A university robotics group needs one walking humanoid robot for studying balance, slow stepping and gesture, and for showing that work to visitors. It should have a human outline. It must squat, step slowly, spread its arms, point, take hold of light objects, follow a person with its head, and speak.

It works indoors on a dry, level floor, about two hours a day, and always on a tether: power supply and main computer stay at a desk. A gantry above carries a slack safety line with two hooks. People stand within arm's reach, so running drives must not draw in a finger. The group looks after the robot itself for years, and wants wearing parts it can order from catalogues.

The maker is a small firm that builds special machines to order. It has machining, sheet metal, assembly and electronics benches of its own, and the usual suppliers for casting, moulding, printing, forging, gear cutting, cutting of plate, heat treatment, grinding and coating.

| Need | Target or limit |
|---|---|
| Yearly volume | 1 |
| Powered axes | 23 |
| Standing height | 1.30 to 1.65 m |
| Mass | at most 50 kg |
| Width, arms hanging | at most 800 mm (doorway) |
| Payload, each hand | 0.5 kg |
| Reach, shoulder to fingertip | at least 450 mm |
| Squat, drop of the hips | at least 80 mm |
| Arms spread sideways | at least 75° |
| Head turn, each way | at least 50° |
| Supply | 24 V DC, limited at 60 A |
| Power lost | legs keep their stance |
| Tug on the tether | 100 N, none of it on the plugs |
| Emergency stop | ISO 13850; on robot, gantry and desk |

# The design

**What one leg must carry**

Stepping puts the whole robot on one leg, so I size the legs for the 50 kg limit. About 45 kg then rest on the standing knee. With the leg bent, I allow the weight line to lie 100 mm from the knee or hip axis: 45 × 9.81 × 0.10 = 44 N m. Sideways, the standing hip carries the trunk and the free leg, which leans 11° outward: (30 kg × 0.09 m + 10 kg × 0.27 m) × 9.81 = 53 N m. An arm held out with its payload needs about 8 N m at the shoulder: (2.7 × 0.10 + 1.2 × 0.30 + 0.5 × 0.41) × 9.81.

**Where 23 axes go**

Each leg gets six (hip roll, yaw and pitch, knee, ankle pitch and roll), each arm four (shoulder pitch and roll, elbow, grip), the neck two and the waist one.

Three hip axes through one point would be best for control. But the pitch drive swings from a point 101 mm above its axis, and the yaw gears and bearing tower need the space above that. Nested, they would occupy the same room. I stack them: roll and yaw meet in the pelvis, and pitch lies 190 mm lower. The price is a short leg, with a thigh of 258 mm and a shank of 134 mm.

**Turning a knee inside a flat leg**

The side plates are about 61 mm deep. A 42 mm planetary gear motor gives 9 N m, so 45 N m needs another 5:1. With a 20-tooth pinion of module 1.5, that wheel is 150 mm across and stands far out of the leg.

A ball screw lies along the limb instead. A motor drives a 10 × 2 screw through a 16:50 toothed belt, and the nut pushes a lever 33 mm from the joint: 50/16 × 2π × 33/2 = 324:1. A 0.2 N m motor then pushes with about 1.77 kN after losses, or 58 N m at mid-stroke. At 60° a second the motor turns at 3,240 rpm, and it is rated for 3,400. At mid-stroke the peak of 75 N m puts 2.27 kN on a screw rated at 2.4 kN, so away from mid-stroke the controller cuts the peak.

One layout serves hip pitch, knee and both ankle axes, with 40 mm motors above and 30 mm motors at the ankles. The ankles push with 750 N, or 25 N m at mid-stroke, which I rate at 24.

Ball screws run back under load. So all eight motors have power-off brakes, which hold 97 N m at hip and knee and 45 N m at the ankles, at mid-stroke.

**Rolling the hips side by side**

Hip roll needs a large final gear. A full 144-tooth wheel of module 1.5 is 219 mm across, but the hips are only 180 mm apart. With 40° of travel, a sector of 20 teeth is enough. The 9 N m motor gives 9 × 144/20 = 65 N m, which I rate at 58 after losses. Its brake holds 0.3 × 66 × 7.2 = 142.6 N m. The front pelvis wall holds both the sector's bearing and the pinion's bearing, so it alone sets their distance.

Yaw and waist carry little torque. A 3 N m gear motor through 66:18 teeth gives 11 N m, rated at 10. Two 6904 bearings on a 20 mm spindle take the weight and the tilting.

**Arms and head that stay up**

Planetary motors at the shoulders would need four more brakes. Self-locking worm motors of 10 N m hold a raised arm without current, and smaller ones of 3 N m hold the head. Each drives a spindle with two bearings of its own, so the gearbox shaft carries no side load.

At the elbow a shoulder worm unit would weigh 0.8 kg, and the planetary unit weighs 0.42 kg. I take the planetary one, though a raised forearm can then sink when power goes; until a brake is fitted or the sinking is shown to be harmless, this stays open. The elbow motor stands outward, which sets the robot's width.

In the hand a 22 mm gear motor turns an M6 screw. Its nut curls four fingers together against a padded palm.

**Plates, not shells**

For one robot a year no piece can carry a tool of its own. A welded limb would need its bearing seats bored after welding, and would close in the drive. Each leg link is therefore two 10 mm plates of 6061-T6, 132 mm apart, joined by milled cross members. Ten millimetres holds a 7 mm bearing and a 3 mm shoulder. Bearing seat, bush hole and dowel holes are milled in one holding, which keeps the joint axes square.

At hip pitch and knee the torque crosses between pieces on dowels, and the screws there only clamp. Chest and pelvis walls are laser-cut, and the pelvis walls' bearing seats are then milled. Covers are 5052 sheet. Slotted rails are sawn from 6063 extrusion; with the covers they close most of each leg's front. Spindles are turned from C45. Helmet, belt guards and cable guides are printed in PA12, since their shapes are free and their loads small.

**What comes from catalogues**

Motors, ball screws, belts, pulleys, bearings, angle sensors, plugs and fasteners are bought. Legs, waist, shoulders and neck have magnetic angle sensors, the elbows potentiometers, and the grips count motor pulses. A load mat lies under each foot.

**Leads across moving joints**

All motors at rated torque take about 52 A. Eight driver boards sit near their motors, four in the chest, two behind the pelvis and one in each thigh, so only supply, logic, bus and camera leads cross the waist. Five leads cross each knee; they wind on to a curved saddle and keep a radius of about 20 mm. Leads over the shoulders and behind the waist hang in free loops.

The tether enters a cover behind the pelvis through three plugs of different sizes. An eye below them takes the cable grip, so a tug bypasses the plugs.

**Putting it together**

Each screw drive is built and belted on the bench. The legs grow upward from the foot: drive, cheeks, side plates, joint pins. They then hang in the front pelvis wall, followed by the roll motors, waist, rear wall, chest, head and arms. The yaw and waist spindles slide in by hand, so no press force passes through balls. Covers come off with button screws, and a belt guard comes off without its fence.

**Check against the brief**

- Volume: met if the slotted rails and their strips can be had as stock profiles; nothing else needs a mould or die.
- Axes: met, 23.
- Height: met, 1,460 mm with straight legs.
- Mass: the design mass is 42 kg, but the parts add up to about 47 kg. Both are under 50, but the finger guards still to come have only about 3 kg left; to be weighed with them.
- Width: met, 663 mm over the elbow motors.
- Payload: 8 N m against 10 N m rated at the shoulder; the grip itself is to be tested.
- Reach: met, about 498 mm.
- Squat: met by geometry. Ankle 36° and knee 80° give 134 (1 − cos 36°) + 258 (1 − cos 44°) = 98 mm. Balance there is to be tested, and the guards at hips and knees must be shown to leave these angles free.
- Arms: met, 85°. Head: met, 60° each way, though the controller limits the nod when the head is turned far.
- Supply: 54 A at rated torque with the brakes' 2.3 A, close enough to 60 A to need measuring. The six largest motors at their 7 A peak would make it 70 A, so the controller must cap the sum; how is still to be worked out.
- Power lost: the brakes exceed the standing loads, even off mid-stroke: hip and knee hold 97 × 45/58 = 75 N m through the squat against 44, and the ankles 36 against 24. But hip yaw has no brake and relies on friction in its gears; to be tested on the gantry, and if it slips, it needs one too.
- Tether: the eye keeps the pull off the plugs, but a sideways tug of 100 N also bends the cover's 60 mm posts; to be tested. With the weight at mid-foot, 42 × 9.81 × 107/746 = 59 N at the eye already tips the robot, so the tether must hang slack. Someone can still trip over it, so a second cable grip must hold it to the gantry, with a loose loop, clear of the floor, from there to the pelvis, and a repeater if the camera's USB lead then exceeds 5 m. These are not in the model yet. A pull on the loop itself can still tip the robot, so its path must keep people off it.
- Emergency stop: the robot carries one button, and its stop loop takes those on gantry and desk; any of them cuts the drives in hardware. To be tested to ISO 13850; the button still lacks the yellow background that it asks for.
- Safety line: two M8 eyes on the back of the chest take its hooks; how they catch a fall is to be tested, once its load is worked out: their 140 kg is for a pull along the shank, and the line pulls across it.
- Following and speaking: a camera, a microphone and a loudspeaker are in the head; how well they serve is to be tested, as are stepping and two hours of use a day.
- Fingers: missed. Belts and most gear nips are covered, but at full hip roll a gap of about 11 mm opens beside the end of the toothed sector, the ball screws lie open, and folding limbs can still pinch. A finger fits into 11 mm, so before release guards must keep fingers out of this gap, the eight ball screws and the folds of hips, knees and elbows. Their room, and the travel they may cost, have to be worked out. The model does not yet have these guards.
- Catalogue parts: met for motors, belts, bearings and ball screws, though the screws' ends and the worm motors' tails are finished to order; missed for gears, pins, nut carriers, the hands' brass nuts and the rubber of soles and hands, which must be made anew when worn. Would the group accept a spare set of these, made along with the robot?
- Life: not shown. If 2.4 kN is the ball screws' dynamic rating, a steady 1.77 kN gives them (2.4/1.77)³ = 2.5 million turns, or 40 hours at full speed; the real duty must be worked out, and larger screws fitted if needed.
- Cost: not costed.

The weak spots follow from these choices. Hip pitch falls to 19 and 29 N m at the ends of its travel, where the leg should only swing free. Hip pitch and knee have 45 N m for 44, and hip roll 58 for 53, so before release these loads must be reworked with weighed parts. An ankle holds the weight line only 24/(50 × 9.81) = 49 mm from its axis for long, so the controller must keep it there. The open frame has no seals beyond those of its bearings, and suits only a clean room.

design.py (build123d, millimetres) builds the pieces and their assembly, and ends with product, the parts list, where each made piece names the folder of its shop programs. Its other words: bodies: what moves as one, the first standing still; joins: how the copies of a body hold; joints: a tree, each at 0 in the pose drawn; loops: pins that close a linkage; couples: gears, screws, belts and cables; cables: drawn only; order: each copy with the way it comes from, and how far; show: about six seconds of the product at work; yearly: how many are made in a year; spec: the ratings, loads, sizes and flows of such a product; drives: what moves each axis; tools: tool points with their payload; balances: it walks, flies, swims or balances. Part 1 of 5:

FILE: design.py
"""AKINCI-1, a tethered research humanoid with 23 axes. x is the robot's left, y its back, z up."""

import functools
import math
from collections import defaultdict, namedtuple
from contextlib import contextmanager

from build123d import *


# ---------------------------------------------------------------- sizes

# Skeleton
ANKLE_Z, ANKLE_DROP = 124, 52  # ankle pitch axis above the floor; roll axis below it
SHANK, THIGH, HIP_LINK = 134, 258, 190
HIP_X, LEG_X = 90, 120  # hip axes and leg centres from the middle
WAIST_Y = 14
SHOULDER_X, SHOULDER_Y, SHOULDER_Z = 242, 20, 466  # trunk heights count from the hip roll axes
UPPER_ARM, FOREARM, ELBOW_Y = 225, 178, -5
NECK_Y, TILT_Z = 17, 588

# The controller also keeps the two legs apart, the hands off the pelvis, and the helmet off chest and collar when the head is turned far
LEAN, THIGH_SLANT, ANKLE_Y = 4, 17, -48
POSE = {"hip pitch": LEAN + THIGH_SLANT, "knee": THIGH_SLANT, "neck pan": 10, "neck tilt": -4,
        "left shoulder pitch": 43, "left shoulder roll": 6, "left elbow": 12, "left grip": 5,
        "right shoulder pitch": 55, "right shoulder roll": 8, "right elbow": 6, "right grip": 97}
TRAVEL = {"hip roll": (-20, 20), "hip yaw": (-19, 19), "hip pitch": (-40, 87), "knee": (0, 90), "ankle pitch": (-25, 45), "ankle roll": (-15, 15),
          "waist": (-30, 30), "neck pan": (-60, 60), "neck tilt": (-25, 25),
          "shoulder pitch": (-30, 120), "shoulder roll": (0, 85), "elbow": (0, 110), "grip": (0, 100)}
SWAY = 11  # hip and ankle roll that bring the weight over one foot
OVERRUN = 1.5  # the end stops of the legs lie so far outside the travel

# Screws and fits
PITCH = {2: 0.4, 3: 0.5, 4: 0.7, 5: 0.8, 6: 1, 8: 1.25}
CLEARANCE = {2: 2.4, 3: 3.4, 4: 4.5, 5: 5.5, 6: 6.6}  # ISO 273 medium
CAP_HEAD = {2: 3.8, 3: 5.5, 4: 7, 5: 8.5, 6: 10}  # ISO 4762
COUNTERBORE = {3: 6.5, 4: 8, 5: 9.5, 6: 11}
SUNK = 0.4  # a counterbore is so much deeper than its head
SHAFT_FLAT, SLIP = 1, 0.04  # depth of the flat on a gear motor's shaft; play of a broached bore on it
LEAD_IN, TIGHT, PRESS, PLAY = 0.5, 0.01, 0.02, 0.05  # tight: bearing seats m5 and M7; press: holes of pins P7
SLIDE, DRIVEN = 0.02, 0.03  # play of a pilot or a ring that is pushed home by hand; interference of a ground shank in an H7 hole
Bearing = namedtuple("Bearing", "bore outside width ring")  # ring: outside of the inner ring
BEARINGS = {"6902": Bearing(15, 28, 7, 19.2), "6904": Bearing(20, 37, 9, 25.4), "6901": Bearing(12, 24, 6, 15.8), "6802": Bearing(15, 24, 5, 17.9), "708A": Bearing(8, 22, 7, 12.5),
            "6701": Bearing(12, 18, 4, 13.9), "6700": Bearing(10, 15, 4, 11.6)}
FLANGES = {"6701": (19.5, 0.8)}  # diameter and thickness, on the outer ring of an F6701
JOINT, SPINDLE, ELBOW, THRUST = (BEARINGS[n] for n in ("6902", "6904", "6901", "708A"))

# Slotted rails and sheet covers
RAIL_W, RAIL_T, TOP_RAIL_W = 40, 14, 64
SLOT_W, SLOT_ROOM, SLOT_LIP, SLOT_FLOOR = 10, 15, 2, 3
STRIP_W, STRIP_T, STRIP_LEG, STRIP_BARB, STRIP_GRIP = 16, 1, 4.5, 0.3, 0.15  # grip: the slot squeezes each leg so far
SHEET, BEND_R = 1.5, 1.5

# Leg links; each has its origin on its lower joint
PLATE, HALF = 10, 66  # side plate's thickness; half the room between two plates
LEG_FRONT, LEG_BACK, LUG = -20, 44, 17
BEAM_FRONT = LEG_FRONT + RAIL_T
RAIL_X, COVER_BACK, COVER_SCREW_Y, COVER_NOTCH = -18, 30, -9, 16
KNEE_CLEAR = 24  # a plate ends so far under the joint above it
Link = namedtuple("Link", "length trunnion tie cover window")
LINKS = {"hip": Link(142, (34, 101), 80, (21, 141), (10, 34, 44, 86)),
         "thigh": Link(THIGH, (28, 165), 36, (18, THIGH - 21), (0, 30, 60, 140)),
         "shank": Link(SHANK, (33, 73), 36, (16, SHANK - 16), None)}
HIP_BEVEL = 20
TIE_T, TIE_H = 10, 16
CHEEK_T, HUB_R, JOINT_GAP = 12, 12.5, 1
BEAM_BACK, BEAM_TOP, BEAM_WEB, BEAM_BOTTOM, BEAM_FOOT = 12, -38, -58, -80, 16
BEAM_Y, BEAM_REBATE = (BEAM_FRONT + BEAM_BACK) / 2, (7, 3.5)  # the hip lever's feet pass the knee's belt fence as they slide on to their dowels
BEAM_SCREWS, BEAM_DOWELS, DOWEL = (-52, -66), (-42.5, -75.5), 5  # the dowels carry the joint's torque
DOWEL_HOLE = DOWEL + 0.01  # F7, in the pieces that slide on to a pair of dowels
BEAM_HALF = HALF - CHEEK_T
BRACE, BRACE_SCREW = (-13, -5, -15.5, 0.5), (-9, -12)  # the dark bar across hip and knee: front, back, bottom, top
FORK_IN, FORK_OUT, FORK_R, FORK_BLEND, LEVER = 13, 21, 9, 6.5, 33
LEVER_PIN, LEVER_PIN_L, LEVER_SHANK, LEVER_HEAD, LEVER_HEAD_T = 8, 7, 10, 13, 1.2  # journal in the carrier, shank in the lug, head
FORK_MIDDLE, DOG_D, DOG_L, LEVER_PULLER = (FORK_IN + FORK_OUT) / 2, 2, 0.8, 5  # the point of the set screw that locks a lever pin; thread to draw the pin
LEVER_ANGLE = {"hip": 18, "knee": -45, "ankle": 4}  # above the horizontal, behind the joint
HUB_BOSS, HUB_BOSS_H = 19, JOINT_GAP + PLATE - JOINT.width  # reaches to the inner ring of the joint's bearing
PIN_HEAD, PIN_HEAD_T, PIN_DEPTH, PIN_SCREW_SEAT, PIN_THREAD = 18, 2.5, 6, 6, 10
MAGNET_D, PIN_MAGNET_D, MAGNET_T = 6, 10, 3
LINK_JOINT = {"hip": "hip", "thigh": "knee", "shank": "ankle"}  # at the link's lower end
STOP_PIN, STOP_R, STOP_TIP, STOP_ANGLE = 6, 20.5, 1.5, {"hip": 330, "knee": 270, "ankle": 280}  # a dowel in each cheek, from the back upward
SENSOR_D, SENSOR_H, SENSOR_TAB, SENSOR_HOLES = 26, 15, 3, ((25, -6), (25, 6))

# Ball screw drive; z runs from its trunnions to its nut
TRUNNION, TRUNNION_L, TRUNNION_SHANK, TRUNNION_DEPTH, TRUNNION_COLLAR, COLLAR_T, COLLAR_ROOT = 6, 8, 7, 10, 10, 1, 0.5  # journal, shank, collar and its fillets
BAR_HALF, BAR_R, BAR_T, BAR_TOP = HALF - 1 - PLAY - COLLAR_T, 17, 12, 14
MOTOR_PILOT, MOTOR_PCD, MOTOR_SHAFT, MOTOR_SLIDE, MOTOR_HEADS = 13, 25, 5, 1, 6  # the motor slides so far each way in slots, to tension the belt
MOTOR_THREADS = [(MOTOR_PCD / 2 * math.cos(a), MOTOR_PCD / 2 * math.sin(a)) for a in map(math.radians, range(0, 360, 60))]
MOTOR_HOLES = MOTOR_THREADS[::2]  # a key reaches these three past the belt
BELT_W, MOTOR_TEETH, SCREW_TEETH, MOTOR_X = 9, 16, 50, -43.5  # MOTOR_X: the middle of the motor's slots
Belt = namedtuple("Belt", "name pitch teeth land groove back recess guard reach bends")  # land: inside the pitch line; guard: its radius; reach: of its floor
LEG_BELT, ANKLE_BELT = Belt("HTD 3M", 3, 64, 0.38, 1.2, 1.2, 36, 27, 15, (-35, -7)), Belt("GT2", 2, 78, 0.25, 0.75, 0.8, 20, 19.5, 11, (-26, -6))
PULLEY_FRONT, PULLEY_BACK, PULLEY_HUB = -7, -19, 1.5
BELT_Z = (PULLEY_FRONT + PULLEY_BACK) / 2
PULLEY_SET_SCREW = {LEG_BELT: BELT_Z, ANKLE_BELT: -2.5}  # between the teeth, or in a hub
LOCK_NUT_SEAT, SCREW_END = -12, -22.5
SPACER_L, SPACER_RIM = BAR_TOP + BAR_T / 2 - 2 * THRUST.width, 17.5  # between the thrust bearings
GUARD_T, GUARD_TAB, GUARD_END, GUARD_REACH, GUARD_SCREWS = 1.2, 19.5, -55.5, 11, (-28, -18)
GUARD_FRONT, FENCE_Y, FENCE_BACK = -BAR_T / 2 - 0.3, 13.7, -18  # the fence follows the belt, clear of the motor's screws
SCREW_D, SCREW_LEAD = 10, 2
NUT_D, NUT_L, NUT_FLANGE, NUT_FLANGE_T, NUT_FLATS, NUT_PCD = 18, 28, 35, 5, 22, 27  # ball nut SFK 1002
NUT_HOLES = [(sx * NUT_PCD / 4, sy * NUT_PCD / 2 * math.cos(math.radians(30))) for sx in (-1, 1) for sy in (-1, 1)]
CARRIER_W, LONG_REACH, SHORT_REACH = 25, 55, 33  # reach: from the nut's back to the pin
SCREW_TIP = {"hip": 113, "knee": 165, "ankle": 91}
LegMotor = namedtuple("LegMotor", "d can brake")  # brake: its diameter
LEG_MOTORS, BRAKE_L, ENCODER_L = {"hip": LegMotor(40, 66, 37), "knee": LegMotor(40, 66, 37), "ankle": LegMotor(30, 64, 28)}, 14, 6

# Guides of the five leads that cross the knee, from the knee's axis
GUIDE_X, GUIDE_W, GUIDE_T, GUIDE_RIM, TIE_SLOT = 38, 30, 2, 3, (2, 4)  # middle, width, wall and side rims; slots for a cable tie
SADDLE_R, SADDLE_Z, SADDLE_ARC, CALF_R, CALF_ARC, CALF_LIP = 19, 26, (180, 350), 20.5, (10, 78), 10  # angles from the back upward
SADDLE_AT, CALF_AT = Vector(BEAM_FRONT + SADDLE_R, SADDLE_Z), Vector(LINKS["shank"].trunnion) - Vector(0, SHANK)
KNEE_LANES = {"pitch motor": 30, "roll motor": 35.5, "roll sensor": 40, "sole": 43.5, "pitch sensor": 47}
CLIP_W, CLIP_T, CLIP_SCREW, CLIP_END, CLIP_Y = 10, 1.2, 10.5, 15.5, -13  # the P-clip of the ankle roll motor's lead, on the ankle lever

# Ankle cross and foot
CROSS_FRONT, CROSS_BACK, CROSS_TOP, CROSS_BOTTOM = -22, 10, -19, -39
CROSS_REBATE = 5  # room for the motor's brake
CROSS_SCREW = ((CROSS_FRONT + CROSS_BACK) / 2, (CROSS_TOP + CROSS_BOTTOM) / 2)
CROSS_DOWELS = [(CROSS_SCREW[0] + y, CROSS_SCREW[1]) for y in (-11.5, 11.5)]
CROSS_BOLTS = [(x, y) for x in (-7, 7) for y in (-16, 2)]
FOOT_Y, ROLL_BEAM_R, ROLL_BEAM_TOP, ROLL_BEAM_WAIST = -36, 13, 15, 8
ROLL_TRUNNION, ROLL_STOP_Z = (-63, -32), 12  # the stop pins meet the roll beam so far above its axis
FOOT_L, FOOT_W, TOE_Y, SOLE_T, FOOT_T, DECK_T = 220, 164, -140, 5, 8, 4
MAT_T, MAT_SOCKET, MAT_SOCKET_Y, FOOT_WINDOW = 1, 10, 66, (110, 26, 58)  # the load sensor between sole and plate; windows under the deck
FOOT_Z = SOLE_T + MAT_T
SOLE_INSET, FOOT_DECK, DECK_LUG, DECK_LUGS = 3, (148, 160), 6, [(x, -120) for x in (-60, -20, 20, 60)]
FOOT_CHEEK_HALF, FOOT_CHEEK_TOP, FOOT_SCREWS = 72, -20, (-44, 0, 44)
FOOT_TOP = FOOT_Z + FOOT_T + DECK_T + ANKLE_DROP - ANKLE_Z  # from the ankle roll axis

# Spur drives of hip yaw, waist and elbow; z counts from the wheel's outer face
MODULE, WHEEL_TEETH, PINION_TEETH, WHEEL_T, BACKLASH = 1, 66, 18, 10, 0.06
CENTRES = MODULE * (WHEEL_TEETH + PINION_TEETH) / 2
WHEEL_PCD, ELBOW_PCD, WHEEL_PILOT, WHEEL_PILOT_L = 36, 28, 14, 3
WHEEL_BOSS, WHEEL_BOSS_H = 46, 6  # lifts the wheel, so that the pinion's outer bearing passes
SHELF_Z, SHELF_T, MOTOR_WEB = 12, 10, 4
TOWER_BEARING, TOWER_BORE, TOWER_X = 55, 28, (-23, 31)
TOWER_TOP, YAW_NUT_H, SENSOR_STANDOFF = TOWER_BEARING + SPINDLE.width, 9.6, 12  # the nut stands free for a hook spanner
YAW_MAGNET = TOWER_TOP + SENSOR_STANDOFF + 0.5  # it stands clear of the steel, 1 under the sensor
GearMotor = namedtuple("GearMotor", "d gear can encoder brake shaft out flat boss pcd first screw")  # brake: its diameter; first: the angle of a thread
GEAR_MOTORS = {36: GearMotor(36, 39.5, 57, 14, 0, 8, 20, 15, 22, 28, 0, 3), 42: GearMotor(42, 70, 67, 0, 37, 10, 28, 20, 25, 32, 45, 4),
               22: GearMotor(22, 16, 33, 5, 0, 4, 14, 10, 14, 18, 45, 2)}
BOSS_H, SEAT_RELIEF = 2.5, 0.2  # a spindle is so much thinner in radius between its bearings
SLEEVE_COLLAR, SLEEVE_GAP = (2, 16), 0.4  # the tower centres the sleeve by this collar until the spindle is in
CAGE_R, CAGE_LUG, CAGE_H, CAGE_SCREW_SEAT, CAGE_SCREWS = 14, 5.5, 17, 11, [(-58, 16.5), (-58, -16.5)]  # from the wheel's axis and the shelf's underside
CAGE_LEAD_IN = 0.3  # leaves a land for the bearing's flange

# Hip and pelvis; the origin lies between the hip roll axes
YAW_Y, HIP_HEAD_HALF, HIP_HEAD_T = 19, 25, 16
HIP_HEAD_SCREW, HIP_HEAD_DOWEL = 8, 19.5
WHEEL_Z = LINKS["hip"].length - HIP_LINK + WHEEL_BOSS_H
CRADLE_HALF = 24
ROLL_MODULE, SECTOR_TEETH, ROLL_PINION_TEETH, SECTOR_T, ROLL_MOTOR_ANGLE = 1.5, 144, 20, 10, 96
ROLL_CENTRES = ROLL_MODULE * (SECTOR_TEETH + ROLL_PINION_TEETH) / 2
SECTOR_FIRST, SECTOR_LAST = 29, 48  # the teeth that the sector keeps, counted from +x
SECTOR_STOP, SECTOR_STOP_R, SECTOR_SLOT = 8, 80, 9  # a dowel in the front frame, which runs in a slot too narrow for a finger
SECTOR_WEB, SECTOR_POCKET = 2.5, ((30, 0, 7), (66, -19, 4), (66, 22, 4))  # corners: distance, angle from the pinion, radius
SECTOR_SCREWS, SECTOR_DOWELS = [(x, z) for x in (-16.5, 16.5) for z in (-17, 5)], [(-16.5, -6), (16.5, -6)]
ROLL_MOTOR = (HIP_X + ROLL_CENTRES * math.cos(math.radians(ROLL_MOTOR_ANGLE)), ROLL_CENTRES * math.sin(math.radians(ROLL_MOTOR_ANGLE)))
PELVIS_HALF, PELVIS_BOTTOM, PELVIS_TOP, PELVIS_FRONT, PELVIS_BACK = 130, -20, 174, -16, 44  # front and back: inner faces
WAIST_Z = PELVIS_TOP + WHEEL_BOSS_H
FRONT_WINDOWS, REAR_WINDOWS = ((96, 24, 66), (40, 78, 152)), ((102, 36, 72), (46, 84, 130))  # half width, bottom, top; a sector's outer edge never shows
PELVIS_DECK_T, DECK_SCREWS, DECK_DOWELS = 14, (-100, -35, 35, 100), (-68, 68)
DOWEL_FLOAT = 1  # the deck's left dowels have so much room each way in slots, and only keep the walls from turning about its right ones
FRONT_SLOT, REAR_SLOT = [(x, PELVIS_TOP - PELVIS_DECK_T / 2) for x in DECK_DOWELS[::-1]]  # the rear wall looks the other way
ROLL_MOTOR_Y, HANGER_T, HANGER_R, HANGER_ROOM, HANGER_LOW, NIP_GAP = 8, 6, 32, 20.5, 21, 1.5
HANGER_H, HANGER_PCD, HANGER_SCREWS, HANGER_DOWELS = ROLL_MOTOR_Y - PELVIS_FRONT, 52, (20, 90, 160), (-15, 195)  # angles; the sector lies at 270
KEEPER, KEEPER_PCD, KEEPER_SCREWS = (4.3, 12, 1), 37, (55, 235)  # two ISO 7093 washers shut a roll pinion's bearing in against its shoulder; angles as for the hanger
Tether = namedtuple("Tether", "d pitch flats nut x z")  # three sizes, so that no plug goes into another's socket
TETHERS = {"power": Tether(25, 1.5, 30, 3.5, 0, 114), "logic": Tether(20, 1, 24, 3, -22, 80), "camera": Tether(16, 1, 19, 2.5, 22, 80)}
SOCKET_BACK, PLUG_L, TETHER_EYE_Z = 13, 48, 40
REAR_COVER, REAR_COVER_T, REAR_STANDOFF = (128, 22, 96, 50, 144), 3, 60  # half width, bottom and top over the boards; half width and top between the motors
REAR_POSTS = [(s * x, z) for s in (-1, 1) for x, z in ((122, 29), (122, 89), (28, 137))]
NAME_PLATE, NAME_PLATE_Z, NAME_POSTS = (264, 104), 123, [(x, z) for x in (-122, 122) for z in (82, 166)]
LOWER_PLATE, LOWER_PLATE_Z, LOWER_POSTS = (250, 65), -1.5, [(x, z) for x in (-117, 117) for z in (-11, 14)]
PANEL_T, NAME_STANDOFF, LOWER_STANDOFF = 2, 40, 8

# Boards
DRIVER, MASTER, BOARD_T, BOARD_EDGE, BOARD_STANDOFF = (110, 54), (200, 90), 1.6, 4, 6
THIGH_BOARD, HIP_BOARD = (15, 102), (60, 54)
CHANNELS, MOTOR_PLUG_Y, SENSOR_PLUG_Y, SOLE_PLUG_X, BUS_PLUG_X = (-30, 0, 30), 21, -22, 15, 49  # on a driver board
MASTER_PLUGS = {"supply": (-76, 10), "return": (-92, 18), "logic": (0, 29), "head": (28, 37), "stop": (-28, 37), "resistor": (88, 12), "heat": (92, 26),
                "left arm": (-66, 36), "right arm": (66, 36), "left leg": (-70, -18), "right leg": (70, -18)}
CHEST_BOARDS, MASTER_AT = [(x, z) for z in (386, 327) for x in (-58, 58)], (0, 252)

# Cable diameters
TETHER, POWER_LEAD, LOGIC_LEAD, LEG_BUS, BUS_LEAD = 16, 7, 7, 10, 8  # power: one core of 10 mm2; the buses: two of 2.5 and of 1.5 mm2, and six thin ones
RESISTOR_LEAD = 3  # one core of 1 mm2 in silicone
LEG_LEAD, MOTOR_LEAD, SENSOR_LEAD, SIGNAL_LEAD = 6.5, 5, 3, 1.5  # hip and knee motors: two cores of 0.75 mm2, the others two of 0.5; and up to six of 0.14

# Chest
CHEST_BOTTOM, CHEST_TOP, CHEST_LOW_HALF, CHEST_TOP_HALF, CHEST_FRONT, CHEST_BACK = 184, 514, 133, 160, -43, 77  # front and back: inner faces
CHEST_T, FRAME_RIM = 8, 26
CHEST_SLOPE = math.degrees(math.atan2(CHEST_TOP_HALF - CHEST_LOW_HALF, CHEST_TOP - CHEST_BOTTOM))
BASE_SCREWS, TOP_SCREWS = (-105, 0, 105), (-140, -40, 40, 140)
TOP_RAIL_Z, LOW_RAIL_Z, TOP_RAIL_L, LOW_RAIL_L = 481, 205, 324, 272
TOP_RAIL_SCREW, LOW_RAIL_SCREW = 144, 120
RIBS, RIB_PITCH, GROOVE_W, GROOVE_DEPTH, CHEST_PANEL_T = 12, 17.5, 5, 2.5, 4
PANEL_TRIM, SEAM_W = 21, 3  # the plain border along each sloping edge, and the seam beside it
PANEL_SCREWS = [(s * x, z) for s in (-1, 1) for x, z in ((124, 233), (141, 441))]
TRAY_SCREWS, TRAY_T = [(s * x, z) for s in (-1, 1) for x, z in ((119, 262), (132, 415))], 3
SIDE_SCREWS = (110, 190)  # along the side, from the bottom
ARM_CABLES, NECK_CABLES, PAN_MOTOR_ANGLE = (106, 63), (0, NECK_Y + 39), -25
TOP_SLOT, BACK_SLOT, BACK_SLOT_Z, GROMMET_T = (40, 14), (104, 24), 219, 1.2
WAIST_LOOP_Y, WAIST_LOOP_R = 122, 32  # the slack of the leads that cross the waist
EYE_X, STOP_AT = 100, (0, 325)
WAIST_FLANGE, WAIST_SCREWS = (-80, 50, 42), [(x, y) for x in (-71, 41) for y in (-33, 33)]
CONTACTOR_AT, CONTACTOR_SCREW = (106, 30), 27
RESISTOR_AT, RESISTOR, RESISTOR_SCREWS = (-108, 30), (16, 50, 16), [(-10.7, -19.8), (10.7, 19.8)]  # takes the braking energy
THERMAL_SCREW, THERMAL_EAR, THERMAL_TAB, THERMAL_H = 12, 0.6, 6, 20  # the thermal switch on it

# Worm units of shoulders and neck; the motor lies toward -x, the spindle points to +z
Worm = namedtuple("Worm", "box_l box_w box_h end motor_d motor_l shaft out screw holes bearing t head tail half bore flange flange_t pcd bolt pilot mounts mount")
WORMS = {"shoulder": Worm(82, 58, 36, 29, 45, 70, 10, 22, 5, [(x, y) for x in (-40, 20) for y in (-21, 21)], "6904", 28, 40, 57, 29, 31, 44, 7, 32, 5, 16, (-32, -49), 6),
         "neck": Worm(58, 40, 33, 18, 31.5, 52, 8, 15, 4, [(x, y) for x in (-35, 13) for y in (-15, 15)], "6802", 20, 31, 42, 21, 21, 32, 8, 24, 4, 12, (-26, 25), 5)}
BEARING_SUNK, HOUSING_TOP_SCREW, HOUSING_SIDE_SCREWS = 3.5, 12, (-22, 22)
Bracket = namedtuple("Bracket", "t offset reach half")
SHOULDER_FLANGE_X = CHEST_TOP_HALF + 1 + WORMS["shoulder"].flange_t
NECK_FLANGE_Z = CHEST_TOP - CHEST_T + 1 + WORMS["neck"].flange_t
BRACKETS = {"shoulder": Bracket(10, 16, SHOULDER_X - SHOULDER_FLANGE_X, 22), "neck": Bracket(8, 20, TILT_Z - NECK_FLANGE_Z, 17)}

# Upper arm; the origin lies where the shoulder axes cross
SPINE_FRONT, SPINE_T, ARM_IN, ARM_OUT, ARM_TOP, ARM_END, ARM_BEVEL = -33, 6, -45, 60, 48, -180, 42
ARM_COVER_BACK, ARM_RAIL_SCREWS, ARM_COVER_SCREWS = 8, (25, -150), (-35, -150)
ARM_FRONT = SPINE_FRONT - RAIL_T
ELBOW_PLATE_T, ELBOW_PLATE_TOP, ELBOW_PLATE_SCREWS = 8, -118, (-128, -170)
ELBOW_WHEEL_X = ARM_IN + ELBOW_PLATE_T

# Forearm and hand; x counts from the forearm's inner face, z from the elbow
FOREARM_HALF, FOREARM_BOSS, ELBOW_BEARING = 22, 29, 24
WRIST_Z, WRIST_T, FORK_TOP, WRIST_SCREW_Y, GRIP_X = -118, 5, -63, 17, 11
WRIST_BACK, WRIST_BACK_HALF, GRIP_HOUSING_T, GRIP_BEARING = 24, 10, 12, BEARINGS["6700"]
PALM_T, PALM_HALF, PALM_TOP, PALM_END, PALM_SCREWS = 6, 33.5, -78, -168, [(y, z) for y in (-17, 17) for z in (-84, -98)]
FINGER_W, FINGER_PITCH, FINGER_X, FINGER_R, PROXIMAL, TIP_R = 14.4, 17.5, -3, 5.5, 45, 4
FINGER_ROWS = [(k - 1.5) * FINGER_PITCH for k in range(4)]
PALM_HOLE, PALM_HOLE_Z, FINGER_HOLE, FINGER_HOLES = 4, -162, 3, (13, 22)  # a row across the hand, and two in the back of each finger, from its knuckle
TIP_BEND, TIP_END, HALVED = (-3, -26), (-15, -46), 17  # from the middle joint
KNUCKLE_ROD, ROD, LINK_T, LINK_R, LINK_WAIST, PALM_CHEEK = 4, 3, 3, 3, 2, 4
E_CLIPS, E_CLIP_T, ROD_END = {ROD: (2.3, 6), KNUCKLE_ROD: (3.2, 7)}, 0.6, 1.8  # DIN 6799: groove, outside
RODS = {"Finger rod": (ROD, 2 * PALM_HALF), "Tip rod": (ROD, 3 * FINGER_PITCH + FINGER_W / 2),
        "Coupler rod": (ROD, 2 * (PALM_HALF + PALM_CHEEK) + 0.1), "Knuckle rod": (KNUCKLE_ROD, 2 * (PALM_HALF + PALM_CHEEK) + 0.1)}  # diameter, between the grooves
TIP_PAD, PALM_PAD, PALM_PAD_Z = (31, 13, 3), (62, 32, 6), -144  # length, width, thickness
GRIP_SET_SCREW, GRIP_COUPLING, GRIP_BORE, GRIP_SCREW_END = 9.5, 6, 8.8, 47.5  # from the gearbox's face
CRANK, CRANK_ANGLE, COUPLER_ARM, COUPLER_ANGLE, TAIL, TAIL_ANGLE, GRIP_LINK = 12, 40, 13, 132, 13, 54, 26
GRIP_NUT_H, GRIP_NUT_L, GRIP_NUT_HALF = 20, 8, FINGER_PITCH - LINK_T / 2 - 0.25
THUMB_D, THUMB_L, THUMB_THREAD, THUMB_AT = 10, 58, 9.5, (-27, -120)
POT_D, POT_H, POT_SHAFT, POT_DEPTH, POT_EARS = 22, 19, 6, 10, 17

# Head; the origin lies on the tilt axis
HELMET_RIM, HELMET_WALL, VISOR_T = -36, 3, 1.5
CHIN_FROM, CHIN_SLOPE = -30, 5.5  # the rim rises toward the chin, so that a full nod clears the chest
HELMET = [(0, 79, -129, 67), (16, 87, -137, 76), (39, 94, -144, 85), (69, 97, -145, 91), (99, 97, -142, 93), (129, 92, -133, 88),
          (154, 81, -118, 75), (174, 65, -100, 56), (189, 46, -78, 33), (198, 26, -54, 7), (202, 6, -31, -17)]  # above the rim, half width, front, back
VISOR = [(-170, 34), (-105, 46), (-35, 92), (-4, 100), (-4, 134), (-35, 144), (-170, 146)]  # seen from the side, above the rim
VISOR_LAP, VISOR_RIM, VISOR_BROW, VISOR_END, VISOR_PIVOT, VISOR_HALF = 5, 9, 13, -38, (-20, 117), 99  # the frame's brow is so much wider than its rim
BEAD_T, BEAD_H, VENT_W = 1, 8, 3  # the trim round the helmet's rim
CHIN_VENT, BROW_VENT = (20, 23, 30, 14), (27, 162, 26, 14)  # the middle of a slot from the front, its length and its slope
BROW_RIDGE, BROW_RIDGE_T, BROW_FROM = [(0, 149), (52, 160), (42, 174), (0, 163)], 2, 60  # half of it, from the front
HEAD_PLATE_T, HEAD_PLATE_HALF, HEAD_PLATE_BACK, FACE_Y, FACE_TOP = 2.5, 56, 34, -88, 92
HEAD_POSTS, HEAD_PEGS = [(-50, -72), (50, -72)], [(-46, 26), (46, 26)]
EYE_AT, CAMERA_Z, CAMERA_HOLES, MIC_AT, SPEAKER_AT, SPEAKER_D = (34, 70), 66, 14, (-34, 45), (0, -54), 40
COLLAR, COLLAR_H, COLLAR_NAPE, COLLAR_WALL, COLLAR_SCREW = (104, 104), 20, 9, 5, (44, -30)

X, Y, Z = Vector(1, 0, 0), Vector(0, 1, 0), Vector(0, 0, 1)
UP, DOWN = (Align.CENTER, Align.CENTER, Align.MIN), (Align.CENTER, Align.CENTER, Align.MAX)

# ---------------------------------------------------------------- sketches and features


def polar(r, angle):
    return Vector(r * math.cos(math.radians(angle)), r * math.sin(math.radians(angle)))


def bolt_circle(pcd, angles):
    return [tuple(polar(pcd / 2, a))[:2] for a in angles]


def square(pcd, first=45):
    """Four places on a bolt circle."""
    return bolt_circle(pcd, range(first, 360, 90))


def both(*points):
    """Places and their mirror images."""
    return [(s * x, *rest) for s in (-1, 1) for x, *rest in points]


def board_holes(size, u=0, v=0):
    columns = (-1, 0, 1) if size == MASTER else (-1, 1)
    return [(u + a * (size[0] / 2 - BOARD_EDGE), v + b * (size[1] / 2 - BOARD_EDGE)) for a in columns for b in (-1, 1)]


def chest_half(z):
    return CHEST_LOW_HALF + (z - CHEST_BOTTOM) * math.tan(math.radians(CHEST_SLOPE))


def around(*circles):
    """The face that a string drawn anticlockwise round circles (x, y, r) encloses; r 0 is a corner, r < 0 a hollow blend."""
    normals = []
    for a, b in zip(circles, circles[1:] + circles[:1]):
        dx, dy = b[0] - a[0], b[1] - a[1]
        normals.append(math.degrees(math.atan2(dy, dx) - math.acos(round((a[2] - b[2]) / math.hypot(dx, dy), 12))))
    edges = []
    for k, (x, y, r) in enumerate(circles):
        before, after, (u, v, s) = normals[k - 1], normals[k], circles[(k + 1) % len(circles)]
        turn = (after - before) % 360 if r > 0 else -((before - after) % 360)
        if r:
            edges.append(Edge.make_three_point_arc(*(Vector(x, y) + polar(r, before + turn * f) for f in (0, 0.5, 1))))
        start, end = Vector(x, y) + polar(r, after), Vector(u, v) + polar(s, after)
        if (end - start).length > 0.001:
            edges.append(Edge.make_line(start, end))
    return Face(Wire(edges))


def disc(centre, r):
    return centre.X, centre.Y, r


def outline(*corners):
    """A polygon through corners (x, y) or (x, y, fillet radius), anticlockwise."""
    circles = []
    for k, c in enumerate(corners):
        p, r = Vector(*c[:2]), c[2] if len(c) > 2 else 0
        a, b = ((Vector(*corners[j][:2]) - p).normalized() for j in (k - 1, (k + 1) % len(corners)))
        centre = p + (a + b).normalized() * (r / math.sin(math.radians(a.get_angle(b)) / 2))
        circles.append((centre.X, centre.Y, math.copysign(r, b.cross(a).Z)))
    return around(*circles)


def panel(x0, x1, y0, y1, r=0):
    return outline((x0, y0, r), (x1, y0, r), (x1, y1, r), (x0, y1, r))


def d_face(d, flat):
    """A circle with a flat so far from its middle, toward +x."""
    half = math.sqrt(d * d / 4 - flat * flat)
    return Face(Wire([Edge.make_three_point_arc((flat, half), (-d / 2, 0), (flat, -half)), Edge.make_line((flat, -half), (flat, half))]))


def tooth_edges(module, teeth, first, last):
    """Involute teeth of 20 degrees from the gap before the first to the gap after the last; tooth 0 lies on +x."""
    r, alpha = module * teeth / 2, math.radians(20)
    base, tip, root = r * math.cos(alpha), r + module, r - 1.25 * module
    involute = lambda q: math.tan(a := math.acos(min(base / q, 1))) - a
    half = lambda q: math.degrees((math.pi * module - BACKLASH) / (4 * r) + involute(r) - involute(q))
    low, edges = root + 0.3 * module, []
    for k in range(first, last + 1):
        mid, gap = 360 * k / teeth, 180 / teeth
        for s in (-1, 1):
            foot = polar(root, mid + s * (half(low) + math.degrees(0.2 * module / root)))
            edges.append(Edge.make_three_point_arc(*(polar(q, mid + s * half(q)) for q in (low, r, tip))))
            edges += [Edge.make_line(polar(low, mid + s * half(low)), foot), Edge.make_line(foot, polar(root, mid + s * gap))]
        edges.append(Edge.make_three_point_arc(*(polar(tip, mid + s * half(tip)) for s in (-1, 0, 1))))
    return edges


@functools.cache
def gear_face(module, teeth):
    return Face(Wire(tooth_edges(module, teeth, 0, teeth - 1)))


@functools.cache
def turned(*profile):
    """The solid of a half section (r, z) about z."""
    with BuildPart() as body:
        with BuildSketch(Plane.XZ):
            Polygon(*profile, align=None)
        revolve(axis=Axis.Z)
    return body.part


def slab(face, plane, start, end, mode=Mode.ADD):
    """Extrudes a sketch along the plane's normal from start to end."""
    extrude(plane.offset(start) * face, amount=end - start, dir=plane.z_dir, mode=mode)


def on(way, *points):
    """Places on a face that looks along way."""
    return Locations(*[Plane(p, z_dir=way).location for p in points])


def hole(d, depth):
    Cylinder(d / 2, depth, align=DOWN, mode=Mode.SUBTRACT)


def counterbored(m, depth):
    hole(CLEARANCE[m], depth)
    hole(COUNTERBORE[m], m + SUNK)


def countersunk(m, depth):
    r, bore = 1.12 * m + 0.1, CLEARANCE[m] / 2  # ISO 10642
    add(turned((0, 0), (r, 0), (bore, bore - r), (bore, -depth), (0, -depth)), mode=Mode.SUBTRACT)


def drilled(d, depth):
    """A blind hole that ends in the drill's point."""
    add(turned((0, 0), (d / 2, 0), (d / 2, -depth), (0, -depth - 0.18 * d)), mode=Mode.SUBTRACT)


def tapped(m, depth):
    """A blind thread, with the tap drill two pitches deeper."""
    core, end = (m - PITCH[m]) / 2, -depth - 2 * PITCH[m]
    add(turned((0, 0), (m / 2, 0), (m / 2, -depth), (core, -depth), (core, end), (0, end - 0.36 * core)), mode=Mode.SUBTRACT)


def seat(d, depth, lead_in=LEAD_IN):
    """An H7 bore with a lead-in."""
    add(turned((0, 0), (d / 2 + lead_in, 0), (d / 2, -lead_in), (d / 2, -depth), (0, -depth)), mode=Mode.SUBTRACT)


def tight_seat(d, depth, lead_in=LEAD_IN):
    """An M7 bore for a bearing."""
    seat(d - TIGHT, depth, lead_in)


def hub(thread=hole):
    """A boss for the inner ring of a joint's bearing, with the bore and the thread of the joint pin."""
    Cylinder(HUB_BOSS / 2, HUB_BOSS_H, align=UP)
    with Locations((0, 0, HUB_BOSS_H)):
        seat(JOINT.bore, PIN_DEPTH)
        thread(5, PIN_DEPTH + PIN_THREAD)


def shaft_bore(d):
    """Diameter and flat of the broached bore for a shaft with a flat."""
    return d + SLIP, d / 2 - SHAFT_FLAT + SLIP / 2


def mirrored(part):
    with BuildPart() as twin:
        add(mirror(part, Plane.YZ, mode=Mode.PRIVATE))
    return twin.part


# ---------------------------------------------------------------- bought parts


def make_screw(standard, m, length):
    """ISO 4762 cap, ISO 7380 button, ISO 10642 countersunk and ISO 4026 set screws."""
    r, c = m / 2, min(0.12 * m, 0.6)
    head, top, key = {"ISO4762": ([(r, 0), (CAP_HEAD[m] / 2, 0), (CAP_HEAD[m] / 2, 0.9 * m), (0.45 * CAP_HEAD[m], m)], m, 0.8),
                      "ISO7380": ([(r, 0), (0.95 * m, 0), (0.95 * m, 0.08 * m), (0.74 * m, 0.36 * m), (0.4 * m, 0.55 * m)], 0.55 * m, 0.62),
                      "ISO10642": ([(r, -0.62 * m), (1.12 * m, 0)], 0, 0.62), "ISO4026": ([(r, 0)], 0, 0.5)}[standard]
    with BuildPart() as screw:
        add(turned((0, -length), (r - c, -length), (r, c - length), *head, (0, top)))
        with BuildSketch(Plane.XY.offset(top)):
            RegularPolygon(key * m / 2, 6, major_radius=False)
        extrude(amount=-0.4 * m, mode=Mode.SUBTRACT)
    return screw.part


def make_dog_screw():
    """ISO 4028 M3 x 5."""
    with BuildPart() as screw:
        add(make_screw("ISO4026", 3, 5 - DOG_L))
        with Locations((0, 0, DOG_L - 5)):
            Cylinder(DOG_D / 2, DOG_L, align=DOWN)
    return screw.part


def make_dowel(d, length):
    c = 0.1 * d
    with BuildPart() as pin:
        add(turned((0, 0), (d / 2 - c, 0), (d / 2, c), (d / 2, length - c), (d / 2 - c, length), (0, length)))
    return pin.part


def make_ring(bore, outside, width):
    with BuildPart() as ring:
        Cylinder(outside / 2, width, align=UP)
        if bore:
            Cylinder(bore / 2, width, align=UP, mode=Mode.SUBTRACT)
    return ring.part


def make_insert():
    with BuildPart() as insert:
        add(turned((2, 0), (2, -6), (2.5, -6), (2.5, 0)))
    return insert.part


def make_inner_ring(name):
    b = BEARINGS[name]
    bore, r, w = b.bore / 2, b.ring / 2, b.width
    with BuildPart() as ring:
        add(turned((bore + 0.3, 0), (r, 0), (r, w), (bore + 0.3, w), (bore, w - 0.3), (bore, 0.3)))
    return ring.part


def make_outer_ring(name):
    """The outer ring with its balls and seals."""
    b = BEARINGS[name]
    bore, rim, r, w = b.ring / 2 + 0.05, b.outside / 2 - (b.outside - b.bore) / 7, b.outside / 2, b.width
    with BuildPart() as ring:
        add(turned((bore, 0.3), (rim, 0.3), (rim, 0), (r - 0.3, 0), (r, 0.3), (r, w - 0.3), (r - 0.3, w), (rim, w), (rim, w - 0.3), (bore, w - 0.3)))
        if name in FLANGES:
            add(make_ring(2 * rim, *FLANGES[name]))
    return ring.part


def make_bush():
    r = TRUNNION / 2
    with BuildPart() as bush:
        add(turned((r + LEAD_IN, 1), (r + 0.03, 1 - LEAD_IN), (r + 0.03, -7), (r + 0.7, -7), (r + 1, -6.5), (r + 1, 0), (r + 3, 0), (r + 3, 0.9), (r + 2.9, 1)))
    return bush.part


def make_nut(m, flats, height):
    with BuildPart() as nut:
        with BuildSketch():
            RegularPolygon(flats / 2, 6, major_radius=False)
            Circle(m / 2, mode=Mode.SUBTRACT)
        extrude(amount=height)
    return nut.part


def make_lock_nut():
    """ISO 10511 M8 x 1, with its nylon ring."""
    with BuildPart() as nut:
        add(make_nut(8, 13, 6.8))
        add(turned((4, 6.8), (6.1, 6.8), (6.1, 8.3), (5.2, 9.2), (4, 9.2)))
    return nut.part


def make_slotted_nut():
    """Self-locking, with its nylon ring."""
    with BuildPart() as nut:
        add(turned((10, 0), (12.7, 0), (16, 1.5), (16, 6.5), (13.5, 6.5), (13.5, YAW_NUT_H - 1), (12.5, YAW_NUT_H), (10, YAW_NUT_H)))
        with PolarLocations(16, 4):
            Box(4, 4, YAW_NUT_H, align=UP, mode=Mode.SUBTRACT)
    return nut.part


CIRCLIPS = {20: (19, 1.2), 15: (14.3, 1), 12: (11.5, 1)}  # DIN 471: groove diameter, thickness


def make_circlip(shaft):
    groove, t = CIRCLIPS[shaft]
    with BuildPart() as clip:
        with BuildSketch():
            Circle(groove / 2 + 1.9)
            with PolarLocations(groove / 2 + 1.3, 2, start_angle=-20, angular_range=40, endpoint=True):
                Circle(1.8)
                Circle(0.8, mode=Mode.SUBTRACT)  # for the pliers
            Circle(groove / 2, mode=Mode.SUBTRACT)
            with Locations((groove / 2, 0)):
                Rectangle(8, 1.6, mode=Mode.SUBTRACT)
        extrude(amount=t)
    return clip.part


def make_e_clip(rod):
    groove, outside = E_CLIPS[rod]
    with BuildPart() as clip:
        with BuildSketch():
            Circle(outside / 2)
            Circle(groove / 2, mode=Mode.SUBTRACT)
            with Locations((outside / 2, 0)):
                Rectangle(outside, 0.85 * groove, mode=Mode.SUBTRACT)
        extrude(amount=E_CLIP_T)
    return clip.part


def make_rod(name):
    """A ground pin with a groove for an E-clip at each end."""
    d, length = RODS[name]
    r, groove, z = d / 2, E_CLIPS[d][0] / 2, length / 2
    end = [(r, z), (groove, z), (groove, z + E_CLIP_T + PLAY), (r, z + E_CLIP_T + PLAY), (r, z + ROD_END - 0.2), (r - 0.2, z + ROD_END), (0, z + ROD_END)]
    with BuildPart() as rod:
        add(turned(*[(q, -h) for q, h in end[::-1]], *end))
    return rod.part


def make_standoff(m, length):
    with BuildPart() as post:
        with BuildSketch():
            RegularPolygon({3: 5.5, 4: 7}[m] / 2, 6, major_radius=False)
        extrude(amount=length)
        Cylinder(m / 2, 2 * m, align=DOWN)
        with Locations((0, 0, length)):
            hole(m, min(length - 1, 8))
    return post.part


def make_p_clip():
    """Drawn closed; the lead runs along y, and the screw stands at +x."""
    r, t = MOTOR_LEAD / 2, CLIP_T
    with BuildPart() as clip:
        slab(around((0, r + t, r + t), (CLIP_END, 0, 0), (CLIP_END, 2 * t, 0), (r + t + 1, 2 * t + 1, -1)), Plane.XZ, -CLIP_W / 2, CLIP_W / 2)
        with on(Y, (0, CLIP_W / 2, r + t)):
            hole(MOTOR_LEAD, CLIP_W)
        with on(-Z, (CLIP_SCREW, 0, 0)):
            hole(CLEARANCE[4], 2 * t)
    return clip.part


def make_eye_bolt():
    """DIN 580 M8."""
    with BuildPart() as eye:
        add(turned((0, -13), (3.4, -13), (4, -12.4), (4, 0), (10, 0), (10, 3), (6, 6), (0, 6)))
        with Locations((0, 0, 18)):
            Torus(14, 4, rotation=(90, 0, 0))
    return eye.part


def make_dc_motor(size):
    """Stator of a brushed motor with its brake and encoder; the mounting face lies on z = 0 and the can runs to +z."""
    m = LEG_MOTORS[size]
    r, brake, end = m.d / 2, m.brake / 2, m.can + BRAKE_L + ENCODER_L
    with BuildPart() as motor:
        add(turned((0, -2), (MOTOR_PILOT / 2 - PLAY, -2), (MOTOR_PILOT / 2 - PLAY, 0), (r - 0.5, 0), (r, 0.5), (r, m.can - 0.5), (r - 0.5, m.can), (brake, m.can + 0.5),
                   (brake, m.can + BRAKE_L - 1), (brake - 1, m.can + BRAKE_L), (10, m.can + BRAKE_L), (10, end - 1), (9, end), (0, end)))
        with on(-Z, (0, 0, -2)):
            hole(MOTOR_SHAFT + 0.1, 6)
        with on(-Z, (0, 0, 3)):
            hole(r, m.can - 6)  # room of the rotor
        with on(-Z, *MOTOR_THREADS):
            hole(3, 6)
        with Locations((0, brake - 4, end - ENCODER_L / 2)):
            Box(12, 14, ENCODER_L)  # keyed socket for the motor, encoder and brake leads
    return motor.part


def make_dc_rotor(size):
    m, end = LEG_MOTORS[size], PULLEY_BACK - BAR_T / 2
    with BuildPart() as rotor:
        add(turned((0, end), (MOTOR_SHAFT / 2 - 0.4, end), (MOTOR_SHAFT / 2, end + 0.4), (MOTOR_SHAFT / 2, 3.1), (m.d / 4 - 0.5, 3.1), (m.d / 4 - 0.5, m.can - 3.1), (0, m.can - 3.1)))
        slab(panel(MOTOR_SHAFT / 2 - 0.5, MOTOR_SHAFT, -5, 5), Plane.XY, end, PULLEY_HUB - BAR_T / 2, Mode.SUBTRACT)
    return rotor.part


def pulley_radius(belt, teeth):
    return teeth * belt.pitch / math.tau - belt.land


def belt_centres(belt):
    run = belt.pitch * (belt.teeth - (SCREW_TEETH + MOTOR_TEETH) / 2) / 2
    return round(run / 2 + math.sqrt(run**2 / 4 - (belt.pitch * (SCREW_TEETH - MOTOR_TEETH) / math.tau) ** 2 / 2), 1)

def make_pulley(belt, teeth, bore):
    """With a flat in its bore, where it sits in the drive. The screw's has no flanges, so that the belt slips on."""
    r = pulley_radius(belt, teeth)
    with BuildPart() as pulley:
        with BuildSketch(Plane.XY.offset(PULLEY_BACK)):
            Polygon(*[polar(q, (k + f) * 360 / teeth) for k in range(teeth) for q, f in ((r, -0.2), (r, 0.2), (r - belt.groove, 0.5))], align=None)
        extrude(amount=PULLEY_FRONT - PULLEY_BACK)
        if bore == THRUST.bore:
            with Locations((0, 0, PULLEY_FRONT)):
                Cylinder(THRUST.ring / 2 - 0.5, -BAR_T / 2 - PULLEY_FRONT, align=UP)  # bears on the inner ring
            with on(-Z, (0, 0, PULLEY_BACK)):
                hole(belt.recess, LOCK_NUT_SEAT - PULLEY_BACK)  # for the lock nut
        else:
            with Locations((0, 0, PULLEY_BACK), (0, 0, PULLEY_FRONT - 1)):
                Cylinder(r + 1.4, 1, align=UP)
            if belt == ANKLE_BELT:
                with Locations((0, 0, PULLEY_FRONT)):
                    Cylinder(bore, PULLEY_HUB - PULLEY_FRONT, align=UP)
            with on(X, (2 * bore, 0, PULLEY_SET_SCREW[belt])):
                hole(3, 2 * bore)
        slab(d_face(bore + 0.03 * (bore == MOTOR_SHAFT), bore / 2 - 0.5), Plane.XY, PULLEY_BACK, PULLEY_HUB, Mode.SUBTRACT)
    return pulley.part


def make_belt(belt):
    big, small, x = pulley_radius(belt, SCREW_TEETH), pulley_radius(belt, MOTOR_TEETH), -belt_centres(belt)
    with BuildPart() as loop:
        with BuildSketch(Plane.XY.offset(BELT_Z)):
            add(around((0, 0, big + belt.back), (x, 0, small + belt.back)))
            add(around((0, 0, big), (x, 0, small)), mode=Mode.SUBTRACT)
        extrude(amount=BELT_W / 2, both=True)
    return loop.part


def make_ball_screw(tip):
    r, j, end = SCREW_D / 2, THRUST.bore / 2, SCREW_END
    with BuildPart() as screw:
        add(turned((0, end), (j - 0.5, end), (j, end + 0.5), (j, BAR_TOP), (r, BAR_TOP), (r, tip - 0.5), (r - 0.5, tip), (0, tip)))
        slab(panel(j - 0.5, SCREW_D, -5, 5), Plane.XY, end, -BAR_T / 2, Mode.SUBTRACT)  # flat for the pulley
    return screw.part


def make_ball_nut():
    with BuildPart() as nut:
        with BuildSketch():
            Circle(NUT_FLANGE / 2)
            Rectangle(NUT_FLATS, NUT_FLANGE, mode=Mode.INTERSECT)
            with Locations(*NUT_HOLES):
                Circle(CLEARANCE[4] / 2, mode=Mode.SUBTRACT)
        extrude(amount=NUT_FLANGE_T)
        Cylinder(NUT_D / 2 - 0.01, NUT_L, align=UP)
        chamfer(nut.edges().sort_by(Axis.Z)[-1], 0.8)
        Cylinder(SCREW_D / 2 + 0.2, NUT_L, align=UP, mode=Mode.SUBTRACT)
    return nut.part


def make_gearhead(size):
    """Planetary gearbox: its face lies on z = 0, the motor runs to -z."""
    g = GEAR_MOTORS[size]
    r, pilot = g.d / 2, (g.boss - SLIDE) / 2
    with BuildPart() as box:
        add(turned((0, -g.gear), (r - 0.4, -g.gear), (r, 0.4 - g.gear), (r, -0.4), (r - 0.4, 0), (pilot, 0), (pilot, BOSS_H), (0, BOSS_H)))
        with on(Z, *square(g.pcd, g.first)):
            hole(g.screw, 2 * g.screw + 1)
        with Locations((0, 0, BOSS_H)):
            hole(g.shaft + 0.1, BOSS_H + 8)
    return box.part


def make_gearhead_motor(size):
    g = GEAR_MOTORS[size]
    with BuildPart() as can:
        with Locations((0, 0, -g.gear)):
            Cylinder(g.d / 2 - 0.1, g.can, align=DOWN)
        chamfer(can.edges().sort_by(Axis.Z)[0], 0.8)
    return can.part


def make_gearhead_brake(size):
    g = GEAR_MOTORS[size]
    with BuildPart() as brake:
        with Locations((0, 0, -g.gear - g.can)):
            Cylinder(g.brake / 2, BRAKE_L, align=DOWN)
        chamfer(brake.edges().sort_by(Axis.Z)[0], 1)
        with Locations((0, 0, -g.gear - g.can - BRAKE_L)):
            Box(16, 8, 5, align=DOWN)  # keyed socket for the motor's and the brake's leads
    return brake.part


def make_gearhead_encoder(size):
    g = GEAR_MOTORS[size]
    with BuildPart() as cap:
        with Locations((0, 0, -g.gear - g.can)):
            Cylinder(0.47 * g.d, g.encoder, align=DOWN)
        chamfer(cap.edges().sort_by(Axis.Z)[0], 1)
        with Locations((0.47 * g.d, 0, -g.gear - g.can - g.encoder / 2)):
            Box(5, 0.35 * g.d, 5)  # keyed socket
    return cap.part


def make_gearhead_shaft(size):
    g = GEAR_MOTORS[size]
    r = g.shaft / 2
    with BuildPart() as shaft:
        add(turned((0, -8), (r, -8), (r, g.out - 0.4), (r - 0.4, g.out), (0, g.out)))
        slab(panel(max(0.75 * r, r - SHAFT_FLAT), g.shaft, -r, r), Plane.XY, g.out - g.flat, g.out, Mode.SUBTRACT)
    return shaft.part


def worm_motor_z(size):
    return -(WORMS[size].motor_d + 1.5) / 2


def make_worm_motor(size):
    w = WORMS[size]
    back = w.end - w.box_l
    with BuildPart() as unit:
        slab(panel(back, w.end, -w.box_w / 2, w.box_w / 2, 4), Plane.XY, -w.box_h, 0)
        chamfer(unit.edges().group_by(Axis.Z)[0], 1)
        with on(-X, (back, 0, worm_motor_z(size))):
            add(turned((0, 0), (w.motor_d / 2 - 6, 0), (w.motor_d / 2, 6), (w.motor_d / 2, w.motor_l - 2), (w.motor_d / 2 - 2, w.motor_l), (0, w.motor_l)))
        with Locations((back - w.motor_l - 2.5, 0, worm_motor_z(size))):
            Box(5, 14, 8)  # keyed socket
        hole(w.shaft + 0.1, w.box_h)
        with on(Z, *w.holes):
            hole(w.screw, 2 * w.screw)
        with on(-Z, *[(-x, y, -w.box_h) for x, y in SENSOR_HOLES]):
            hole(3, 7)
    return unit.part


def make_worm_shaft(size):
    w = WORMS[size]
    r, tail = w.shaft / 2, -w.box_h - LEAD_IN
    with BuildPart() as shaft:
        add(turned((0, tail), (r, tail), (r, w.out - 0.4), (r - 0.4, w.out), (0, w.out)))
        with on(-Z, (0, 0, tail)):
            hole(MAGNET_D + 0.1, LEAD_IN)  # centres the sensor's magnet
        slab(panel(r - SHAFT_FLAT, w.shaft, -r, r), Plane.XY, 3, w.out, Mode.SUBTRACT)
    return shaft.part


def make_sensor():
    """Magnetic angle sensor; it hangs by its tab over a magnet on the axis."""
    with BuildPart() as sensor:
        slab(around((0, 0, SENSOR_D / 2 - 1), *[(x, y, 4) for x, y in SENSOR_HOLES]), Plane.XY, 0, SENSOR_TAB)
        add(turned((10, 0), (SENSOR_D / 2, 0), (SENSOR_D / 2, SENSOR_H - 1), (SENSOR_D / 2 - 1, SENSOR_H), (8, SENSOR_H), (8, SENSOR_H - 1), (0, SENSOR_H - 1), (0, 4.5), (10, 4.5)))
        Cylinder(10, 4.5, align=UP, mode=Mode.SUBTRACT)
        with Locations((SENSOR_D / 2, 0, 10)):
            Box(7, 8, 5)  # keyed socket
        with on(Z, *[(x, y, SENSOR_TAB) for x, y in SENSOR_HOLES]):
            hole(CLEARANCE[3], SENSOR_TAB)
    return sensor.part


def make_pot():
    with BuildPart() as pot:
        with BuildSketch():
            SlotCenterToCenter(2 * POT_EARS, 8, rotation=90)
            with Locations((0, POT_EARS), (0, -POT_EARS)):
                Circle(CLEARANCE[3] / 2, mode=Mode.SUBTRACT)
        extrude(amount=2)
        add(turned((0, 0), (POT_D / 2, 0), (POT_D / 2, POT_H - 1.5), (POT_D / 2 - 1.5, POT_H), (0, POT_H)))
        with Locations((0, 0, POT_H)):
            Box(5, 10, 4, align=UP)  # keyed socket
        Cylinder(POT_SHAFT / 2 + PLAY, 10, align=UP, mode=Mode.SUBTRACT)
    return pot.part


def make_socket(use):
    """Circular panel socket, threaded in front of and behind its flange."""
    r = TETHERS[use].d / 2
    with BuildPart() as socket:
        add(turned((0, -SOCKET_BACK), (r, -SOCKET_BACK), (r, 0), (r + 3, 0), (r + 3, 2), (r, 2), (r, 12), (r - 2, 12), (r - 2, 3), (0, 3)))
    return socket.part


def make_socket_nut(use):
    t = TETHERS[use]
    return make_nut(t.d, t.flats, t.nut)


def make_plug(use):
    r = TETHERS[use].d / 2
    with BuildPart() as plug:
        add(turned((r, 3), (r + 2.5, 3), (r + 2.5, 16), (r + 1.5, 17), (r + 1.5, PLUG_L - 10), (TETHER / 2 + 1, PLUG_L), (0, PLUG_L), (0, 4), (r - 2.1, 4), (r - 2.1, 12), (r, 12)))
    return plug.part


def make_stop_button():
    """Panel face on z = 0, for a 22 mm hole."""
    with BuildPart() as button:
        add(turned((0, -36), (10, -36), (10, -14), (11, -14), (11, 0), (15, 0), (15, 8), (11, 9), (11, 16), (20, 17), (20, 23), (14, 28), (0, 30)))
    return button.part


def make_contactor():
    with BuildPart() as relay:
        with BuildSketch():
            SlotCenterToCenter(2 * CONTACTOR_SCREW, 12, rotation=90)
            with Locations((0, CONTACTOR_SCREW), (0, -CONTACTOR_SCREW)):
                Circle(CLEARANCE[4] / 2, mode=Mode.SUBTRACT)
        extrude(amount=3)
        Cylinder(20, 48, align=UP)
        with Locations((10, 0, 48), (-10, 0, 48)):
            Cylinder(2.5, 10, align=UP)  # main terminals
    return relay.part


def make_resistor():
    """Wire-wound, in an aluminium case with two feet."""
    width, length, height = RESISTOR
    with BuildPart() as resistor:
        slab(outline((-width / 2, 0), (width / 2, 0), (width / 2, height, 4), (-width / 2, height, 4)), Plane.XZ, -length / 2, length / 2)
        with BuildSketch():
            with Locations(*RESISTOR_SCREWS):
                RectangleRounded(8, 10, 1)
                Circle(CLEARANCE[3] / 2, mode=Mode.SUBTRACT)
        extrude(amount=2)
        for x, y in RESISTOR_SCREWS:
            with Locations((x, y, 2)):
                Cylinder(3, height, align=UP, mode=Mode.SUBTRACT)
        for s in (-1, 1):
            with on(Y * s, (0, s * length / 2, height / 2)):
                Cylinder(2, 6, align=UP)  # terminals
    return resistor.part


def make_thermal_switch():
    """Half-inch snap disc; its cap lies on z = 0, and its bracket springs it on to the resistor."""
    with BuildPart() as switch:
        with BuildSketch():
            add(around((-THERMAL_SCREW, 0, 4), (0, 0, 9.5), (THERMAL_SCREW, 0, 4), (0, 0, 9.5)))
            with Locations((-THERMAL_SCREW, 0), (THERMAL_SCREW, 0)):
                Circle(CLEARANCE[3] / 2, mode=Mode.SUBTRACT)
        extrude(amount=THERMAL_EAR)
        add(turned((0, 0), (8.5, 0), (8.5, 1.5), (7.5, 1.5), (7.5, 11), (0, 11)))
        with Locations((0, -THERMAL_TAB), (0, THERMAL_TAB)):
            Box(6.3, 0.8, THERMAL_H, align=UP)  # tabs
    return switch.part


def foot_face(inset=0):
    return panel(inset - FOOT_W / 2, FOOT_W / 2 - inset, TOE_Y + inset, TOE_Y + FOOT_L - inset, 4)


def make_load_mat():
    """Reads the floor's push under the four corners of the foot; its socket stands up through the heel"""
    with BuildPart() as mat:
        slab(foot_face(SOLE_INSET), Plane.XY, 0, MAT_T)
        with Locations((0, MAT_SOCKET_Y, MAT_T)):
            Cylinder(MAT_SOCKET / 2, FOOT_T, align=UP)
    return mat.part


def make_camera():
    """Cased board camera; its front face lies on z = 0."""
    with BuildPart() as camera:
        slab(panel(-19, 19, -19, 19, 3), Plane.XY, -14, 0)
        add(turned((0, 0), (7, 0), (7, 17), (5, 17), (3, 15), (0, 15)))
        with on(Z, (CAMERA_HOLES, CAMERA_HOLES), (-CAMERA_HOLES, -CAMERA_HOLES), (CAMERA_HOLES, -CAMERA_HOLES), (-CAMERA_HOLES, CAMERA_HOLES)):
            hole(3, 6)
    return camera.part


def make_lamp():
    """Panel lamp for a 16 mm hole."""
    with BuildPart() as lamp:
        add(turned((0, -20), (8, -20), (8, 0), (11, 0), (11, 3), (8, 7), (0, 9)))
    return lamp.part


def make_speaker():
    r = SPEAKER_D / 2
    with BuildPart() as speaker:
        add(turned((r - 2.5, 0), (r, 0), (r, 2.5), (10, 6), (10, 10), (0, 10), (0, 4), (8, 4)))
    return speaker.part


# ---------------------------------------------------------------- rails and covers


def rail_section(width):
    """Outline and voids of the slotted rail; its back lies on y = 0."""
    w, a, b, lip = width / 2, SLOT_W / 2, SLOT_ROOM / 2, RAIL_T - SLOT_LIP
    side = [(w, 0), (w, RAIL_T - 1), (w - 1, RAIL_T), (a, RAIL_T), (a, lip), (b, lip), (b, SLOT_FLOOR)]
    voids = [[(s * x, y) for x, y in ((b + 2, 2), (w - 2, 2), (w - 2, lip), (b + 2, lip))] for s in (-1, 1)]
    return side + [(-x, y) for x, y in side[::-1]], voids


def strip_section():
    w, a, top, lip = STRIP_W / 2, SLOT_W / 2 + STRIP_GRIP, RAIL_T + STRIP_T, RAIL_T - SLOT_LIP - PLAY
    leg = [(a - 0.9, RAIL_T), (a - 0.9, RAIL_T - STRIP_LEG), (a - 0.4, RAIL_T - STRIP_LEG), (a + STRIP_BARB, lip - 0.3), (a + STRIP_BARB, lip), (a, lip), (a - STRIP_GRIP, RAIL_T)]
    side = [*leg, (w, RAIL_T), (w, top)]
    return side + [(-x, y) for x, y in side[::-1]]


def leg_rail(link):
    """Width, length and screw places of a leg rail, from its lower end."""
    k = LINKS[link]
    top = k.length - HIP_HEAD_T / 2 if link == "hip" else k.length + (BEAM_TOP + BEAM_WEB) / 2
    return RAIL_W, k.cover[1] - k.cover[0], (k.tie - k.cover[0], top - k.cover[0])


RAILS = {**{link: leg_rail(link) for link in LINKS},
         "arm": (RAIL_W, ARM_TOP - ARM_END, tuple(z - ARM_END for z in ARM_RAIL_SCREWS)),
         "top": (TOP_RAIL_W, TOP_RAIL_L, (TOP_RAIL_L / 2 - TOP_RAIL_SCREW, TOP_RAIL_L / 2 + TOP_RAIL_SCREW)),
         "low": (RAIL_W, LOW_RAIL_L, (LOW_RAIL_L / 2 - LOW_RAIL_SCREW, LOW_RAIL_L / 2 + LOW_RAIL_SCREW))}
STRIPS = [name for name in RAILS if name != "shank"]
